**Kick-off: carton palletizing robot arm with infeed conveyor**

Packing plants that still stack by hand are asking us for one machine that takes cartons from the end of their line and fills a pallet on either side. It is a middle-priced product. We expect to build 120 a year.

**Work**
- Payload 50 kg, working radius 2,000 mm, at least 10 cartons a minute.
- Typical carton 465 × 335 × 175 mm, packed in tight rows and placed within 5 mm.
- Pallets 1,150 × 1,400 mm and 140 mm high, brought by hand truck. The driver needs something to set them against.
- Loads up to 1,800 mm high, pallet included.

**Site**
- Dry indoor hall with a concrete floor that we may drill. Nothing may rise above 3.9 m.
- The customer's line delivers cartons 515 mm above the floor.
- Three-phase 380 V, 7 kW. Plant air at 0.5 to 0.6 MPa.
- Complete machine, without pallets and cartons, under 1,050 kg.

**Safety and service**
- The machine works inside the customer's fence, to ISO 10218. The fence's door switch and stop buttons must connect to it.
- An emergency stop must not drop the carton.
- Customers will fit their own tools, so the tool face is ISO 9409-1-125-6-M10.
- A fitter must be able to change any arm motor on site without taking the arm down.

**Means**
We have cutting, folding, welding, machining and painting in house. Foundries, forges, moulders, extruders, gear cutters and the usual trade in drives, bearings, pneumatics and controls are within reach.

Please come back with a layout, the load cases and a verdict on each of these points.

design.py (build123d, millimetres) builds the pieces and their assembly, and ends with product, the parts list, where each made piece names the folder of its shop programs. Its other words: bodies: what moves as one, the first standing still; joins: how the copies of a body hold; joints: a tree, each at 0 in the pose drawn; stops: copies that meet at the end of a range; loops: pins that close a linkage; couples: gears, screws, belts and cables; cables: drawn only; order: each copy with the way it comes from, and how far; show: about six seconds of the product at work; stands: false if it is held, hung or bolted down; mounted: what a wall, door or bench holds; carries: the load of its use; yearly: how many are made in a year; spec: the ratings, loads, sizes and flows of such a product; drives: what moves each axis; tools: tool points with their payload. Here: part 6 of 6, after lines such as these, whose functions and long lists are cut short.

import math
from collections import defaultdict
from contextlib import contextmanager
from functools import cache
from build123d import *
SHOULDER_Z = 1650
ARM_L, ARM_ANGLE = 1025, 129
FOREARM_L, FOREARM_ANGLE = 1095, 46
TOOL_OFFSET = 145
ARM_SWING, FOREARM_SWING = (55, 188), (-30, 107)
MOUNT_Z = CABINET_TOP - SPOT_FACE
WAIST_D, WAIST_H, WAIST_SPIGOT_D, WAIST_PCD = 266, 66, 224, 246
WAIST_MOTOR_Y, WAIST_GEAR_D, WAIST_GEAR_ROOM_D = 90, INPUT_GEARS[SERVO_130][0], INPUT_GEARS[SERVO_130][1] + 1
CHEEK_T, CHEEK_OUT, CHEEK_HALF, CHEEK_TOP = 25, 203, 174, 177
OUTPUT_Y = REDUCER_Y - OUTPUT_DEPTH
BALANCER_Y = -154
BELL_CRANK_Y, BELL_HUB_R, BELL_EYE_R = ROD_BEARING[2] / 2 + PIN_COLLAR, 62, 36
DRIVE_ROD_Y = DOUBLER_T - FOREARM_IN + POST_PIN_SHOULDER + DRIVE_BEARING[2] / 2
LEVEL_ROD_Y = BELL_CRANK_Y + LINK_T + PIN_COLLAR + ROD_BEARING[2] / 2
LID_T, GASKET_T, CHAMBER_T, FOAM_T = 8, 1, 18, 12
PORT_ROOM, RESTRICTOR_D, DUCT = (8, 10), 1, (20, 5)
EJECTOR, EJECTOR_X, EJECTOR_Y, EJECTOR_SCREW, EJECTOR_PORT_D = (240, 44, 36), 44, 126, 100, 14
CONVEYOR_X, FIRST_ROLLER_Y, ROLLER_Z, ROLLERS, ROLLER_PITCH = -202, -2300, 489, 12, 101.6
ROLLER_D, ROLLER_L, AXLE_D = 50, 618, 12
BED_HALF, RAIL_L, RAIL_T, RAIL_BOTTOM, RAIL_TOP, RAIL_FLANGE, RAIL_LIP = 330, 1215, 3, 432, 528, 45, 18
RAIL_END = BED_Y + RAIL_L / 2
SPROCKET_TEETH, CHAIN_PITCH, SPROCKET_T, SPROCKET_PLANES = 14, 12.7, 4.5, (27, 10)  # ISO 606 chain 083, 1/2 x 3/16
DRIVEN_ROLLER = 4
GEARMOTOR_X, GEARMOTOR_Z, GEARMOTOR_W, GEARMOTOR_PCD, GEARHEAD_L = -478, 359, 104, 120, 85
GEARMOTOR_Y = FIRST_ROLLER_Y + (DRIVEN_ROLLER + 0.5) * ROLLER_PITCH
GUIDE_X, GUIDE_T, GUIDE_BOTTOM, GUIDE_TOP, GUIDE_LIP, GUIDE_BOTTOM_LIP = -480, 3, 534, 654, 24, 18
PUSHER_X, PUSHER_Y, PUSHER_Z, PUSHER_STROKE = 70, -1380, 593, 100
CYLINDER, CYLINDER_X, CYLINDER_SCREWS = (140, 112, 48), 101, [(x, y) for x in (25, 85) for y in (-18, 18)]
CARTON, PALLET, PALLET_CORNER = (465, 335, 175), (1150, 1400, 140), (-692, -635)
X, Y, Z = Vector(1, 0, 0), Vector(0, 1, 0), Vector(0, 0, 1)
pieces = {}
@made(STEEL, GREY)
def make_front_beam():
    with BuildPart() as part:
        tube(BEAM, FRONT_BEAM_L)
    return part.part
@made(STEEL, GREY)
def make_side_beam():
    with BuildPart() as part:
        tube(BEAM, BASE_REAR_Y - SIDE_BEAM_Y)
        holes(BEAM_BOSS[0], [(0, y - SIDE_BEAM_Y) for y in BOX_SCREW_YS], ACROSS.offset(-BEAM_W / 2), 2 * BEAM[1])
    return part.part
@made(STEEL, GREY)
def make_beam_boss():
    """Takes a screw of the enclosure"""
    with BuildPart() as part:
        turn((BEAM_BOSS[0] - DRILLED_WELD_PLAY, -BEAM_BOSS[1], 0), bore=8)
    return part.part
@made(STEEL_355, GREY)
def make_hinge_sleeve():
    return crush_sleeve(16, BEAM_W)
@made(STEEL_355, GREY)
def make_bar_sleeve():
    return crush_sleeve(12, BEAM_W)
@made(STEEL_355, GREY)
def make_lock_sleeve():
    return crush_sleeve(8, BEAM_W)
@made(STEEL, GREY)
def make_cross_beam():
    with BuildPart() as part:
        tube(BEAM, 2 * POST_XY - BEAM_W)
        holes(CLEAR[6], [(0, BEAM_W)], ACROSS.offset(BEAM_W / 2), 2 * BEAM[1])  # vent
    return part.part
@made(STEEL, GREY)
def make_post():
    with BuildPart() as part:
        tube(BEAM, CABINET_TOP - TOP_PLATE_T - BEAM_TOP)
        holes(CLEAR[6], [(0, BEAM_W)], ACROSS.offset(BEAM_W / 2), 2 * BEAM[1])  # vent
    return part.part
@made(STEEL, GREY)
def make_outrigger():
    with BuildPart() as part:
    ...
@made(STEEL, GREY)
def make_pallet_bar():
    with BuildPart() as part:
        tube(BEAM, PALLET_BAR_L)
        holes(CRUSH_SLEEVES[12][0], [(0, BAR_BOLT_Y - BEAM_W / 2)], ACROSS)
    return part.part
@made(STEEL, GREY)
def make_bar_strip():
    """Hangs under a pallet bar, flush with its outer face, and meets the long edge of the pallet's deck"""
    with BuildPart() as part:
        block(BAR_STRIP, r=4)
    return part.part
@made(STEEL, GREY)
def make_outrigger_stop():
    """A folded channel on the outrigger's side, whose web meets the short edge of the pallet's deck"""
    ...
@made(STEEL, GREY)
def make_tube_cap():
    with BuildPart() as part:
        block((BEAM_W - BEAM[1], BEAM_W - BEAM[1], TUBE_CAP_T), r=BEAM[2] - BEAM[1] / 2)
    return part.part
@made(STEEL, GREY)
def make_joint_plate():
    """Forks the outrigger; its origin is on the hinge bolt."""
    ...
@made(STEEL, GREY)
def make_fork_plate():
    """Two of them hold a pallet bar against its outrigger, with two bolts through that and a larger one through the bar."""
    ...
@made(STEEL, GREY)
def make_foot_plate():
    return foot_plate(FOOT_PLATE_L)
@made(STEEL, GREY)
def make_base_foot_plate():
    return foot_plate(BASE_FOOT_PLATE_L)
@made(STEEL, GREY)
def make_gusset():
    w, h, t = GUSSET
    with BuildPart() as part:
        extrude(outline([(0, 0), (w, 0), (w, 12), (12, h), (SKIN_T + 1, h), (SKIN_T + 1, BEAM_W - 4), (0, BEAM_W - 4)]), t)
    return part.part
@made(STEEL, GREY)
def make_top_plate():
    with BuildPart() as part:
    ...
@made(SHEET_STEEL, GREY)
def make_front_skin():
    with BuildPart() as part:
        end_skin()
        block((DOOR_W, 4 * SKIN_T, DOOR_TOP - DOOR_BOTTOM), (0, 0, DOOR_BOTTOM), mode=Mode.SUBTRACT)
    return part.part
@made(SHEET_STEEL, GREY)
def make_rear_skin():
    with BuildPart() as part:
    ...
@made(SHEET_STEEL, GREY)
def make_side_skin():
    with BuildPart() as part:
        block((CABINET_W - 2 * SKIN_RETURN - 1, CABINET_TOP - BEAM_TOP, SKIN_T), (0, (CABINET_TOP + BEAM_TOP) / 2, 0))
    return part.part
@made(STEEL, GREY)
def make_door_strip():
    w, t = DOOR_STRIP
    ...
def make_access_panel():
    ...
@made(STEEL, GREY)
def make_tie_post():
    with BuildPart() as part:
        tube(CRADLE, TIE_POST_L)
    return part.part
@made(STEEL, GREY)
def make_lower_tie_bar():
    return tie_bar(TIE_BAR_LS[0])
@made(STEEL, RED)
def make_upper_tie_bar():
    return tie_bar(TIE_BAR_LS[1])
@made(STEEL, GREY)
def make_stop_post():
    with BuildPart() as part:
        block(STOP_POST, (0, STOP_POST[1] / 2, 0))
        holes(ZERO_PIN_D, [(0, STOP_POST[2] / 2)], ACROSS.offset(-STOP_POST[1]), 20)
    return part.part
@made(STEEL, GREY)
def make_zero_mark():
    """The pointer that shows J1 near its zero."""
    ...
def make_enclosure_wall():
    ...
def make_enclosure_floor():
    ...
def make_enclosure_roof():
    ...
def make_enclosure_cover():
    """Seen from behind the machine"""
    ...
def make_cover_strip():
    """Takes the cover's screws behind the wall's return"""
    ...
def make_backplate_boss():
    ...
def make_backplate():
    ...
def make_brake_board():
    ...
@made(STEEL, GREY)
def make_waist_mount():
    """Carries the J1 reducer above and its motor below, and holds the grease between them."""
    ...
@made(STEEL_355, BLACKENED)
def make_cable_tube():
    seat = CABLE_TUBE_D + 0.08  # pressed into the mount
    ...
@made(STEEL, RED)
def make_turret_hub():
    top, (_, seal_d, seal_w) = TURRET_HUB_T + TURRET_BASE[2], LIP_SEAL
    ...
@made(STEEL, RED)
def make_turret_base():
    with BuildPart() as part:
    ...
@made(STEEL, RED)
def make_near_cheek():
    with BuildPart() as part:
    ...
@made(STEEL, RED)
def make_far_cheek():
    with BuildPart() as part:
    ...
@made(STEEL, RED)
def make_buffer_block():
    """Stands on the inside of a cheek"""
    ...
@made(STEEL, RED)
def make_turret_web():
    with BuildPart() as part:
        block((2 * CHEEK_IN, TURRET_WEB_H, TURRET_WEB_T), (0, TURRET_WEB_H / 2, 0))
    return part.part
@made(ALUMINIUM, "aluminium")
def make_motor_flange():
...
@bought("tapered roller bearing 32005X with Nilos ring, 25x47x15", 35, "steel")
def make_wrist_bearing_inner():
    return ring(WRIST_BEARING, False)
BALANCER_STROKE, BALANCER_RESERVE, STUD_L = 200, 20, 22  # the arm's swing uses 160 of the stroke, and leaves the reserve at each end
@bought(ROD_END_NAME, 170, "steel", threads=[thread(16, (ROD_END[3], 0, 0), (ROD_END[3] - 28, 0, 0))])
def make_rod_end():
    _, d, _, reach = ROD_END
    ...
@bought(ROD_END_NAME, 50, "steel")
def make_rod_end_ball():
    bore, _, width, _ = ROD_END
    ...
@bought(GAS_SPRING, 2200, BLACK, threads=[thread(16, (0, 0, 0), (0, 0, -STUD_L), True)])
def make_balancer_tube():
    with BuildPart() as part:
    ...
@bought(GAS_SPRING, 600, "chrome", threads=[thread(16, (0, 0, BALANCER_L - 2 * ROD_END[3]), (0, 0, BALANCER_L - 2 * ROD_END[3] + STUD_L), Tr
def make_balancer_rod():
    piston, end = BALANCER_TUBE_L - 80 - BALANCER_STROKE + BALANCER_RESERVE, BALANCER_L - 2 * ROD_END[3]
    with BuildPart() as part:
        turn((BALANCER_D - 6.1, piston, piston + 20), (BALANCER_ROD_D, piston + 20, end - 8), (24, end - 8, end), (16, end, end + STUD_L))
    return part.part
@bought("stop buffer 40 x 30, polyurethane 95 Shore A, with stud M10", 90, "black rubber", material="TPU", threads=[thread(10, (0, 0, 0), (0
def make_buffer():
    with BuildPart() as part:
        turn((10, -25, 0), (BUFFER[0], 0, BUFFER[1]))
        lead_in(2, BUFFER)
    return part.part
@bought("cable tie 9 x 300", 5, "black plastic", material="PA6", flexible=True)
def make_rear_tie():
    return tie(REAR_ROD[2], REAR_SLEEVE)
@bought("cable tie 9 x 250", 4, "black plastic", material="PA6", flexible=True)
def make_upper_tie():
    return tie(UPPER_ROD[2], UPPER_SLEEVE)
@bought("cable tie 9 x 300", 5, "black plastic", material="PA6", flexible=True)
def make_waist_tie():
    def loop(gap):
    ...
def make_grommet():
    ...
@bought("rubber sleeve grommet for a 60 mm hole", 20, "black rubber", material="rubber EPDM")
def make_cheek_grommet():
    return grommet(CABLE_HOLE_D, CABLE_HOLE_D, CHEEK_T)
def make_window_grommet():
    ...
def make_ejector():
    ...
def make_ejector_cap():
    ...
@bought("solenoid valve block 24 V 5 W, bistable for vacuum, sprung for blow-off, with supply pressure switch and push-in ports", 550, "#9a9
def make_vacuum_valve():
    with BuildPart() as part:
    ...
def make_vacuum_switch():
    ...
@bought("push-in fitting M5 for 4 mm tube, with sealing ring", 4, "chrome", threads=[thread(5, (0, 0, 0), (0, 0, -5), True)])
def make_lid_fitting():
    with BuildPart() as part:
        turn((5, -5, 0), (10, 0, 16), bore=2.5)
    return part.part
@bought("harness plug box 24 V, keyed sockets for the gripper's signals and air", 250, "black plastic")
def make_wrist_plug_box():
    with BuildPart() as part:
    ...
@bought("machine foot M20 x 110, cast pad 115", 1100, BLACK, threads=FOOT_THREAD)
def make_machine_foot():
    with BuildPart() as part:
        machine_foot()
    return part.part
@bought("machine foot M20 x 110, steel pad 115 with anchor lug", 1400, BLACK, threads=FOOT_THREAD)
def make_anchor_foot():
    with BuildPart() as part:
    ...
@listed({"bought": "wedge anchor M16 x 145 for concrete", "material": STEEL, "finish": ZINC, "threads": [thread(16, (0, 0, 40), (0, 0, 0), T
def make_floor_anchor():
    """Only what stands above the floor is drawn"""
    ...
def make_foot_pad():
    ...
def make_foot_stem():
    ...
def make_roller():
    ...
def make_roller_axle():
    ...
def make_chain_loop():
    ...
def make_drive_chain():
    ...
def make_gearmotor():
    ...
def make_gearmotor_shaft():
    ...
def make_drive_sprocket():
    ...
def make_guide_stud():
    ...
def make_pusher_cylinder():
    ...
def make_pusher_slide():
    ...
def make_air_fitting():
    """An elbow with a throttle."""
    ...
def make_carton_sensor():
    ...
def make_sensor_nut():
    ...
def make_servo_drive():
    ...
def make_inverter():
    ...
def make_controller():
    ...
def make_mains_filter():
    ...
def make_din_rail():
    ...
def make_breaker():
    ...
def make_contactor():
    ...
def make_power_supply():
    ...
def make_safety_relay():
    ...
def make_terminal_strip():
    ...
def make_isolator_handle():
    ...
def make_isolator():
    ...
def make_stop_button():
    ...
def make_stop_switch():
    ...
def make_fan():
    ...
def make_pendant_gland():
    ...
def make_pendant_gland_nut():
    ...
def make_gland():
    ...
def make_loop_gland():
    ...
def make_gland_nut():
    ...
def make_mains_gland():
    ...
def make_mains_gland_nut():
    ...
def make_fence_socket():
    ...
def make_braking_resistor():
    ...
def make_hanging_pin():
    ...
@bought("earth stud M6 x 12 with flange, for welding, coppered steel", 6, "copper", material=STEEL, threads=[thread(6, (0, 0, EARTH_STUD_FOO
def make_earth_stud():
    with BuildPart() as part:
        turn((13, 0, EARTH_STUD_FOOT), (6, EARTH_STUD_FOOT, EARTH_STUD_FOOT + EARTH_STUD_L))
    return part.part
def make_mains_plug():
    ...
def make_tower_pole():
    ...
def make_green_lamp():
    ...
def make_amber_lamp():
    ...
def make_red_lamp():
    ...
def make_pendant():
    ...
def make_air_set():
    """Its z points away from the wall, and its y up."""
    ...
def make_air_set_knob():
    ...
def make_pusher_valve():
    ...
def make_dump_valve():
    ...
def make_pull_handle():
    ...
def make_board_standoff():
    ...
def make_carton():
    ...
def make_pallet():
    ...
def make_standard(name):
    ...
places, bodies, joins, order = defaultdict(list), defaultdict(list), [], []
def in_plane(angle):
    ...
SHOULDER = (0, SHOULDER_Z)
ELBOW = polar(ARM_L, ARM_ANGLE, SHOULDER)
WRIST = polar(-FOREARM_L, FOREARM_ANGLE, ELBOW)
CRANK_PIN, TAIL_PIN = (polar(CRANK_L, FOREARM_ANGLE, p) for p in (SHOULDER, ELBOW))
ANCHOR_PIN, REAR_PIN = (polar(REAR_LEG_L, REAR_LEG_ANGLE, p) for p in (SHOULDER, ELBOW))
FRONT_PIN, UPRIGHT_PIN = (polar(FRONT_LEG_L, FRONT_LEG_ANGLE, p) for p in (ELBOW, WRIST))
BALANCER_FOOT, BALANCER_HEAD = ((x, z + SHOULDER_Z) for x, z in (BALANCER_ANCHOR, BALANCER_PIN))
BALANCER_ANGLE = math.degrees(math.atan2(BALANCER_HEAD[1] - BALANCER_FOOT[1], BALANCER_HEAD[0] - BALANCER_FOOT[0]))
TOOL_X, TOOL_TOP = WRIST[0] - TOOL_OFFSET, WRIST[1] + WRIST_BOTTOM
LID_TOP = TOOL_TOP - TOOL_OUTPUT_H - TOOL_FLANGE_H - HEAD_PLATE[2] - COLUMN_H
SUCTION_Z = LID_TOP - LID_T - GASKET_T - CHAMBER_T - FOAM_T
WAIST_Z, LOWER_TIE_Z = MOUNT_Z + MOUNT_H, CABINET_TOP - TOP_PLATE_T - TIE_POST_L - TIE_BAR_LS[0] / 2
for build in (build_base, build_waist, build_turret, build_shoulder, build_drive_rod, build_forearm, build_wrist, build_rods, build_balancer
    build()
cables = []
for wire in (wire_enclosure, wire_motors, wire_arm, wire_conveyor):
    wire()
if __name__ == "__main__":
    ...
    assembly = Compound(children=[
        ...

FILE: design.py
        *[place * make_ejector_seal() for place in places["Ejector seal"]],  # Ejector seal
        *[place * make_ejector() for place in places["Ejector"]],  # Ejector
        *[place * make_ejector_cap() for place in places["Ejector cap"]],  # Ejector cap
        *[place * make_standard("Cap screw M5x30") for place in places["Cap screw M5x30"]],  # Cap screw M5x30
        *[place * make_vacuum_switch() for place in places["Vacuum switch"]],  # Vacuum switch
        *[place * make_grommet() for place in places["Grommet"]],  # Grommet
        *[place * make_loop_gland() for place in places["Loop gland"]],  # Loop gland
        *[place * make_gland_nut() for place in places["Gland nut"]],  # Gland nut
        *[place * make_standard("Cap screw M4x16") for place in places["Cap screw M4x16"]],  # Cap screw M4x16
        *[place * make_standard("Locknut M4") for place in places["Locknut M4"]],  # Locknut M4
        *[place * make_standard("Cap screw M10x35") for place in places["Cap screw M10x35"]],  # Cap screw M10x35
        *[place * make_enclosure_wall() for place in places["Enclosure wall"]],  # Enclosure wall
        *[place * make_backplate_boss() for place in places["Backplate boss"]],  # Backplate boss
        *[place * make_cover_strip() for place in places["Cover strip"]],  # Cover strip
        *[place * make_enclosure_floor() for place in places["Enclosure floor"]],  # Enclosure floor
        *[place * make_enclosure_roof() for place in places["Enclosure roof"]],  # Enclosure roof
        *[place * make_fan() for place in places["Fan"]],  # Fan
        *[place * make_standard("Button screw M4x10") for place in places["Button screw M4x10"]],  # Button screw M4x10
        *[place * make_standard("Cap screw M8x12") for place in places["Cap screw M8x12"]],  # Cap screw M8x12
        *[place * make_window_grommet() for place in places["Window grommet"]],  # Window grommet
        *[place * make_backplate() for place in places["Backplate"]],  # Backplate
        *[place * make_servo_drive() for place in places["Servo drive"]],  # Servo drive
        *[place * make_inverter() for place in places["Inverter"]],  # Inverter
        *[place * make_controller() for place in places["Controller"]],  # Controller
        *[place * make_mains_filter() for place in places["Mains filter"]],  # Mains filter
        *[place * make_standard("Cap screw M5x8") for place in places["Cap screw M5x8"]],  # Cap screw M5x8
        *[place * make_din_rail() for place in places["Din rail"]],  # Din rail
        *[place * make_terminal_strip() for place in places["Terminal strip"]],  # Terminal strip
        *[place * make_safety_relay() for place in places["Safety relay"]],  # Safety relay
        *[place * make_power_supply() for place in places["Power supply"]],  # Power supply
        *[place * make_contactor() for place in places["Contactor"]],  # Contactor
        *[place * make_breaker() for place in places["Breaker"]],  # Breaker
        *[place * make_standard("Cap screw M5x6") for place in places["Cap screw M5x6"]],  # Cap screw M5x6
        *[place * make_board_standoff() for place in places["Board standoff"]],  # Board standoff
        *[place * make_brake_board() for place in places["Brake board"]],  # Brake board
        *[place * make_standard("Cap screw M3x6") for place in places["Cap screw M3x6"]],  # Cap screw M3x6
        *[place * make_standard("Cap screw M6x16") for place in places["Cap screw M6x16"]],  # Cap screw M6x16
        *[place * make_mains_gland() for place in places["Mains gland"]],  # Mains gland
        *[place * make_mains_gland_nut() for place in places["Mains gland nut"]],  # Mains gland nut
        *[place * make_mains_plug() for place in places["Mains plug"]],  # Mains plug
        *[place * make_pendant_gland() for place in places["Pendant gland"]],  # Pendant gland
        *[place * make_pendant_gland_nut() for place in places["Pendant gland nut"]],  # Pendant gland nut
        *[place * make_fence_socket() for place in places["Fence socket"]],  # Fence socket
        *[place * make_braking_resistor() for place in places["Braking resistor"]],  # Braking resistor
        *[place * make_standard("Cap screw M5x12") for place in places["Cap screw M5x12"]],  # Cap screw M5x12
        *[place * make_standard("Locknut M5") for place in places["Locknut M5"]],  # Locknut M5
        *[place * make_isolator_handle() for place in places["Isolator handle"]],  # Isolator handle
        *[place * make_isolator() for place in places["Isolator"]],  # Isolator
        *[place * make_stop_button() for place in places["Stop button"]],  # Stop button
        *[place * make_stop_switch() for place in places["Stop switch"]],  # Stop switch
        *[place * make_gland() for place in places["Gland"]],  # Gland
        *[place * make_tower_pole() for place in places["Tower pole"]],  # Tower pole
        *[place * make_green_lamp() for place in places["Green lamp"]],  # Green lamp
        *[place * make_amber_lamp() for place in places["Amber lamp"]],  # Amber lamp
        *[place * make_red_lamp() for place in places["Red lamp"]],  # Red lamp
        *[place * make_air_set() for place in places["Air set"]],  # Air set
        *[place * make_air_set_knob() for place in places["Air set knob"]],  # Air set knob
        *[place * make_pusher_valve() for place in places["Pusher valve"]],  # Pusher valve
        *[place * make_dump_valve() for place in places["Dump valve"]],  # Dump valve
        *[place * make_enclosure_cover() for place in places["Enclosure cover"]],  # Enclosure cover
        *[place * make_hanging_pin() for place in places["Hanging pin"]],  # Hanging pin
        *[place * make_pull_handle() for place in places["Pull handle"]],  # Pull handle
        *[place * make_standard("Button screw M5x10") for place in places["Button screw M5x10"]],  # Button screw M5x10
        *[place * make_pendant() for place in places["Pendant"]],  # Pendant
        *[place * make_access_panel() for place in places["Access panel"]],  # Access panel
        *[place * make_standard("Button screw M5x8") for place in places["Button screw M5x8"]],  # Button screw M5x8
        *[place * make_leg() for place in places["Leg"]],  # Leg
        *[place * make_cross_tube() for place in places["Cross tube"]],  # Cross tube
        *[place * make_leg_sleeve() for place in places["Leg sleeve"]],  # Leg sleeve
        *[place * make_leg_plug() for place in places["Leg plug"]],  # Leg plug
        *[place * make_foot_pad() for place in places["Foot pad"]],  # Foot pad
        *[place * make_foot_stem() for place in places["Foot stem"]],  # Foot stem
        *[place * make_leg_bracket() for place in places["Leg bracket"]],  # Leg bracket
        *[place * make_standard("Button screw M8x65") for place in places["Button screw M8x65"]],  # Button screw M8x65
        *[place * make_stretcher() for place in places["Stretcher"]],  # Stretcher
        *[place * make_stretcher_plate() for place in places["Stretcher plate"]],  # Stretcher plate
        *[place * make_standard("Button screw M8x60") for place in places["Button screw M8x60"]],  # Button screw M8x60
        *[place * make_left_rail() for place in places["Left rail"]],  # Left rail
        *[place * make_guide_post() for place in places["Guide post"]],  # Guide post
        *[place * make_hanger() for place in places["Hanger"]],  # Hanger
        *[place * make_cradle_bar() for place in places["Cradle bar"]],  # Cradle bar
        *[place * make_cradle_sleeve() for place in places["Cradle sleeve"]],  # Cradle sleeve
        *[place * make_right_rail() for place in places["Right rail"]],  # Right rail
        *[place * make_rail_end() for place in places["Rail end"]],  # Rail end
        *[place * make_chain_tray() for place in places["Chain tray"]],  # Chain tray
        *[place * make_tray_end() for place in places["Tray end"]],  # Tray end
        *[place * make_sprocket_pocket() for place in places["Sprocket pocket"]],  # Sprocket pocket
        *[place * make_pocket_back() for place in places["Pocket back"]],  # Pocket back
        *[place * make_motor_bracket() for place in places["Motor bracket"]],  # Motor bracket
        *[place * make_gearmotor() for place in places["Gearmotor"]],  # Gearmotor
        *[place * make_gearmotor_shaft() for place in places["Gearmotor shaft"]],  # Gearmotor shaft
        *[place * make_nut_plate() for place in places["Nut plate"]],  # Nut plate
        *[place * make_standard("Cap screw M8x100") for place in places["Cap screw M8x100"]],  # Cap screw M8x100
        *[place * make_drive_sprocket() for place in places["Drive sprocket"]],  # Drive sprocket
        *[place * make_standard("Set screw M5x10") for place in places["Set screw M5x10"]],  # Set screw M5x10
        *[place * make_standard("Cap screw M6x45") for place in places["Cap screw M6x45"]],  # Cap screw M6x45
        *[place * make_standard("Locknut M6") for place in places["Locknut M6"]],  # Locknut M6
        *[place * make_roller() for place in places["Roller"]],  # Roller
        *[place * make_roller_axle() for place in places["Roller axle"]],  # Roller axle
        *[place * make_standard("Cap screw M8x16") for place in places["Cap screw M8x16"]],  # Cap screw M8x16
        *[place * make_chain_loop() for place in places["Chain loop"]],  # Chain loop
        *[place * make_drive_chain() for place in places["Drive chain"]],  # Drive chain
        *[place * make_chain_guard() for place in places["Chain guard"]],  # Chain guard
        *[place * make_standard("Button screw M6x12") for place in places["Button screw M6x12"]],  # Button screw M6x12
        *[place * make_stop_plate() for place in places["Stop plate"]],  # Stop plate
        *[place * make_side_guide() for place in places["Side guide"]],  # Side guide
        *[place * make_guide_stud() for place in places["Guide stud"]],  # Guide stud
        *[place * make_standard("Nut M10") for place in places["Nut M10"]],  # Nut M10
        *[place * make_sensor_cup() for place in places["Sensor cup"]],  # Sensor cup
        *[place * make_carton_sensor() for place in places["Carton sensor"]],  # Carton sensor
        *[place * make_sensor_nut() for place in places["Sensor nut"]],  # Sensor nut
        *[place * make_pusher_housing() for place in places["Pusher housing"]],  # Pusher housing
        *[place * make_pusher_cylinder() for place in places["Pusher cylinder"]],  # Pusher cylinder
        *[place * make_pusher_slide() for place in places["Pusher slide"]],  # Pusher slide
        *[place * make_air_fitting() for place in places["Air fitting"]],  # Air fitting
        *[place * make_pusher_plate() for place in places["Pusher plate"]],  # Pusher plate
        *[place * make_pusher_pad() for place in places["Pusher pad"]],  # Pusher pad
        *[place * make_standard("Countersunk screw M6x16") for place in places["Countersunk screw M6x16"]],  # Countersunk screw M6x16
        *[place * make_standard("Button screw M6x16") for place in places["Button screw M6x16"]],  # Button screw M6x16
        *[place * make_pallet() for place in places["Pallet"]],  # Pallet
        *[place * make_carton() for place in places["Carton"]],  # Carton
    ])


def hinge(name, on, moves, point, y=0, **more):
    """A cross axis of the arm; plus leans the lower arm forward and lowers the forearm."""
    return {"name": name, "type": "hinge", "on": on, "moves": moves, "at": [point[0], y, point[1]], "axis": [0, -1, 0], **more}


def spindle(name, on, moves, point, axis, **more):
    return {"name": name, "type": "hinge", "on": on, "moves": moves, "at": list(point), "axis": list(axis), **more}


def loop(a, b, point, y):
    return {"between": [a, b], "at": [point[0], y, point[1]], "axis": [0, -1, 0]}


def geared(axis, ratio, gear, output):
    return {"follows": axis + " rotor", "drive": axis, "ratio": ratio, "between": [gear, output], "unit": True}


def chained(k):
    """Roller k follows its neighbour on the side of the drive."""
    if k == DRIVEN_ROLLER:
        return {"follows": f"roller {k + 1}", "drive": "conveyor", "between": [f"Roller-{k + 1}", "Drive sprocket-1"], "belt": "Drive chain-1"}
    leader = k + 1 if k < DRIVEN_ROLLER else k - 1
    gap = min(k, leader)
    belt = "Drive chain-1" if gap == DRIVEN_ROLLER else f"Chain loop-{gap + (gap < DRIVEN_ROLLER)}"
    return {"follows": f"roller {k + 1}", "drive": f"roller {leader + 1}", "between": [f"Roller-{k + 1}", f"Roller-{leader + 1}"], "belt": belt}


def reach_to(x, y, z, turned=0):
    """The four axes that bring the suction face to a point, with the carton turned so far."""
    out, rise = math.hypot(x, y) - TOOL_OFFSET, z + WRIST[1] - SUCTION_Z - SHOULDER_Z
    span, sight, waist = math.hypot(out, rise), math.degrees(math.atan2(rise, out)), math.degrees(math.atan2(-y, -x)) % 360
    waist -= 360 * (waist > 270)
    opposite = lambda a, b: math.degrees(math.acos((a * a + span * span - b * b) / (2 * a * span)))
    axes = waist, 180 - sight - opposite(ARM_L, FOREARM_L) - ARM_ANGLE, opposite(FOREARM_L, ARM_L) - sight - FOREARM_ANGLE, turned - waist
    return {f"J{k + 1}": round(v, 1) for k, v in enumerate(axes)}


PICK = (GUIDE_X + CARTON[0] / 2 + 8, RAIL_END - CARTON[1] / 2 - 4, ROLLER_Z + ROLLER_D / 2 + CARTON[2] + 4)
PLACE = (PALLET_CORNER[0] - 5 - CARTON[1] / 2, PALLET_CORNER[1] + 1.5 * CARTON[0], PALLET[2] + 2 * CARTON[2] + 4)
product = {
    "name": "Four-axis carton palletizer, 50 kg, with infeed conveyor",
    "yearly": 120,
    "pieces": pieces,
    "bodies": dict(bodies),
    "joins": joins,
    "joints": [
        # J1 turns 150 degrees each way from the conveyor.
        spindle("J1", "ground", "turret", (0, 0, WAIST_Z + WAIST_H / 2), Z, range=[90 - 150, 90 + 150]),
        # The controller also keeps the angle between lower arm and forearm from 33 to 155 degrees, which no range here says
        # The tool works from 830 to 2000 mm out at the first layer, and from 660 to 2030 at 2 m. Past each end of J2 and J3 stands a buffer.
        hinge("J2", "turret", "lower arm", SHOULDER, OUTPUT_Y + 40, range=[end - ARM_ANGLE for end in ARM_SWING], after={"J3": 27 - FOREARM_ANGLE}),
        hinge("J3", "turret", "crank", SHOULDER, -OUTPUT_Y - 40, range=[end - FOREARM_ANGLE for end in FOREARM_SWING], after={"J2": 135 - ARM_ANGLE}),
        hinge("elbow", "lower arm", "forearm", ELBOW),
        hinge("drive rod", "crank", "drive rod", CRANK_PIN, DRIVE_ROD_Y),
        hinge("bell crank", "lower arm", "bell crank", ELBOW, BELL_CRANK_Y + 10),
        hinge("level rod", "turret", "level rod", ANCHOR_PIN, LEVEL_ROD_Y),
        hinge("wrist", "forearm", "wrist", WRIST),
        hinge("upper rod", "bell crank", "upper rod", FRONT_PIN),
        spindle("J4", "wrist", "gripper", (TOOL_X, 0, TOOL_TOP - 30), Z, range=[-360, 360]),
        hinge("balancer swing", "turret", "balancer tube", BALANCER_FOOT, BALANCER_Y),
        {"name": "balancer stroke", "type": "slide", "on": "balancer tube", "moves": "balancer rod", "at": [BALANCER_FOOT[0], BALANCER_Y, BALANCER_FOOT[1]], "axis": list(in_plane(BALANCER_ANGLE)), "range": [-BALANCER_RESERVE, BALANCER_STROKE - BALANCER_RESERVE]},
        spindle("J1 rotor", "ground", "J1 rotor", (0, WAIST_MOTOR_Y, MOUNT_Z), Z),
        hinge("J2 rotor", "turret", "J2 rotor", SHOULDER, CHEEK_OUT + 60),
        hinge("J3 rotor", "turret", "J3 rotor", SHOULDER, -CHEEK_OUT - 60),
        spindle("J4 rotor", "wrist", "J4 rotor", (TOOL_X, 0, TOOL_TOP + 30), Z),
        spindle("conveyor", "ground", "roller drive", (CONVEYOR_X - BED_HALF + SPROCKET_PLANES[0], GEARMOTOR_Y, GEARMOTOR_Z), -X),
        *[spindle(f"roller {k + 1}", "ground", f"roller {k + 1}", (CONVEYOR_X, y, ROLLER_Z), -X) for k, y in enumerate(ROLLER_YS)],
        {"name": "pusher", "type": "slide", "on": "ground", "moves": "pusher", "at": [CYLINDER_X, PUSHER_Y, PUSHER_Z], "axis": [-1, 0, 0], "range": [0, PUSHER_STROKE]},
    ],
    "stops": [{"joint": "pusher", "at": end, "between": ["Pusher slide-1", "Pusher cylinder-1"]} for end in (0, PUSHER_STROKE)],
    "loops": [
        loop("drive rod", "forearm", TAIL_PIN, DRIVE_ROD_Y),
        loop("level rod", "bell crank", REAR_PIN, LEVEL_ROD_Y),
        loop("upper rod", "wrist", UPRIGHT_PIN, 0),
        loop("balancer rod", "lower arm", BALANCER_HEAD, BALANCER_Y),
    ],
    "couples": [
        geared("J1", 121, "Waist input gear-1", "Waist output-1"),
        geared("J2", 145, "Arm input gear-1", "Arm output-1"),
        geared("J3", 145, "Arm input gear-2", "Arm output-2"),
        geared("J4", 81, "Tool input gear-1", "Tool output-1"),
        *[chained(k) for k in sorted(range(ROLLERS), key=lambda k: abs(k - DRIVEN_ROLLER))],
    ],

    # Torques: the motor's times the ratio at 80%, and no more than the reducer's rating.
    # With 50 kg, J2 holds at most 1470 N m (1980 without its balancer) and J3 1100; their peaks then leave 12 and 23 rad/s2.
    # J1's main bearing takes up to 3120 N m of tilt at rest; at long reach the controller keeps speed and acceleration within its 3920.
    "drives": [
        {"joint": "J1", "by": ["Waist motor-1", "Waist rotor-1"], "rated": 690, "peak": 2000, "speed": 127, "brake": True},
        {"joint": "J2", "by": ["Arm motor-1", "Arm rotor-1"], "rated": 1570, "peak": 3900, "speed": 70, "brake": True},
        {"joint": "J3", "by": ["Arm motor-2", "Arm rotor-2"], "rated": 1570, "peak": 3900, "speed": 74.5, "brake": True},
        {"joint": "J4", "by": ["Tool motor-1", "Tool rotor-1"], "rated": 150, "peak": 410, "speed": 222, "brake": True},
        {"joint": "conveyor", "by": ["Gearmotor-1", "Gearmotor shaft-1"], "rated": 17, "peak": 30, "speed": 540},
        {"joint": "pusher", "by": ["Pusher cylinder-1", "Pusher slide-1"], "rated": 400, "peak": 440, "speed": 300},
    ],
    "tools": [{"on": "Foam pad-1", "at": [TOOL_X, 0, SUCTION_Z], "payload_kg": 50}],
    "carries": [{"on": ["Vacuum chamber-1"], "newtons": 490}],
    # Rails
    #   380 V three-phase, 20 A: mains plug > isolator > breaker > filter > two contactors in series > four servo drives and the inverter.
    #   DC link, 540 to 780 V: it joins the four drives; drive 4's chopper sends what they brake to the resistor (6 kW peak, 1 kW steady; a cycle gives 0.5).
    #   24 V, 10 A: power supply (fed ahead of the contactors) > fused terminal strip > controller, drive logic, safety relay, fan.
    #   Safe 24 V, through the safety relay's contacts: contactor coils, both torque-off inputs of the drives and the inverter, brake board (3.2 A), dump valve.
    #   Air, 0.55 MPa: filter-regulator > dump valve > pusher valve; and up the arm to the wrist's plug box, and by the free hose loop to the vacuum valve > both ejectors (230 l/min), or blow-off into the ducts.
    # Loads
    #   J1, J2, J3 motors (10, 17 and 17 A peak): drives 1 to 3 (27 A peak), a 12 mm cable each, 4 x 2.5 mm2 and a brake pair.
    #   J4 motor (6 A peak): drive 4, a 9 mm cable in the grey sleeve, 4 x 1 mm2 and a brake pair.
    #   Brakes: each drive's brake output > its relay on the brake board > the brake pair in its motor plug; a diode and a Zener quench each coil.
    #   Encoders: each drive's middle plug, a 7 mm cable each. The drives and the inverter hang on the controller's EtherCAT line.
    #   Conveyor motor and its brake: inverter and its relay output, one 12 mm cable. Carton sensor, pusher valve and signal tower: controller, 4 mm cables.
    #   Vacuum valve, its pressure switch and the vacuum switch: controller, 6 mm cable in the sleeve to the wrist's plug box, and on along the hose loop by a lead each. The valve stays as it is in a stop.
    #   Stop button, the pendant's stop and enabling switch, and the fence socket: two channels each to the safety relay. It cuts the safe 24 V: the drives lose their torque, the brakes close, the contactors drop and the pusher is vented.
    #   The arm has no guards of its own: it works inside the site's fence, whose door switch and stop buttons plug into that socket. The pendant's 10 m lead reaches outside it.
    #   Fan: terminal strip. Earth: mains cable > terminal strip > backplate, studs on enclosure, cover, pedestal and conveyor, and a core in every motor cable and in the resistor's.
    "cables": cables,
    # The pedestal's six feet are bolted to the concrete floor; conveyor and pallet stand on it.
    "stands": False,
    "mounted": [f"{name}-{k + 1}" for name in ("Anchor foot", "Floor anchor") for k in range(len(places[name]))],
    "order": order,
    "show": [
        {"move": {**reach_to(*PICK[:2], 1150), "conveyor": 540, "pusher": 40}, "seconds": 1},
        {"move": {**reach_to(*PICK), "pusher": 70}, "seconds": 0.6},
        {"move": {**reach_to(*PICK[:2], 1300), "pusher": 0}, "seconds": 0.6},
        {"move": {**reach_to(*PLACE[:2], 1100, 90), "conveyor": 1080}, "seconds": 0.9},
        {"move": reach_to(*PLACE, 90), "seconds": 0.8},
        {"move": reach_to(*PLACE[:2], 1100, 90), "seconds": 0.8},
        {"move": {**reach_to(1600, 0, 1700, 180), "conveyor": 1800}, "seconds": 1.5},
        {"move": {"J1": 0, "J2": 0, "J3": 0, "J4": 0}, "seconds": 1.5},
    ],
    "spec": {"grams": 936000, "volts": 380, "watts": 7000, "mates": [["Tool flange-1", "PCD 125"]],
             "flows": [{"of": "air", "bar": 0.6, "in": [TOOL_X + PORTS[0][0], PORTS[0][1], SUCTION_Z + FOAM_T / 2], "out": [TOOL_X + EJECTOR_X, -EJECTOR_Y, LID_TOP + 10], "bore": RESTRICTOR_D}]},
}
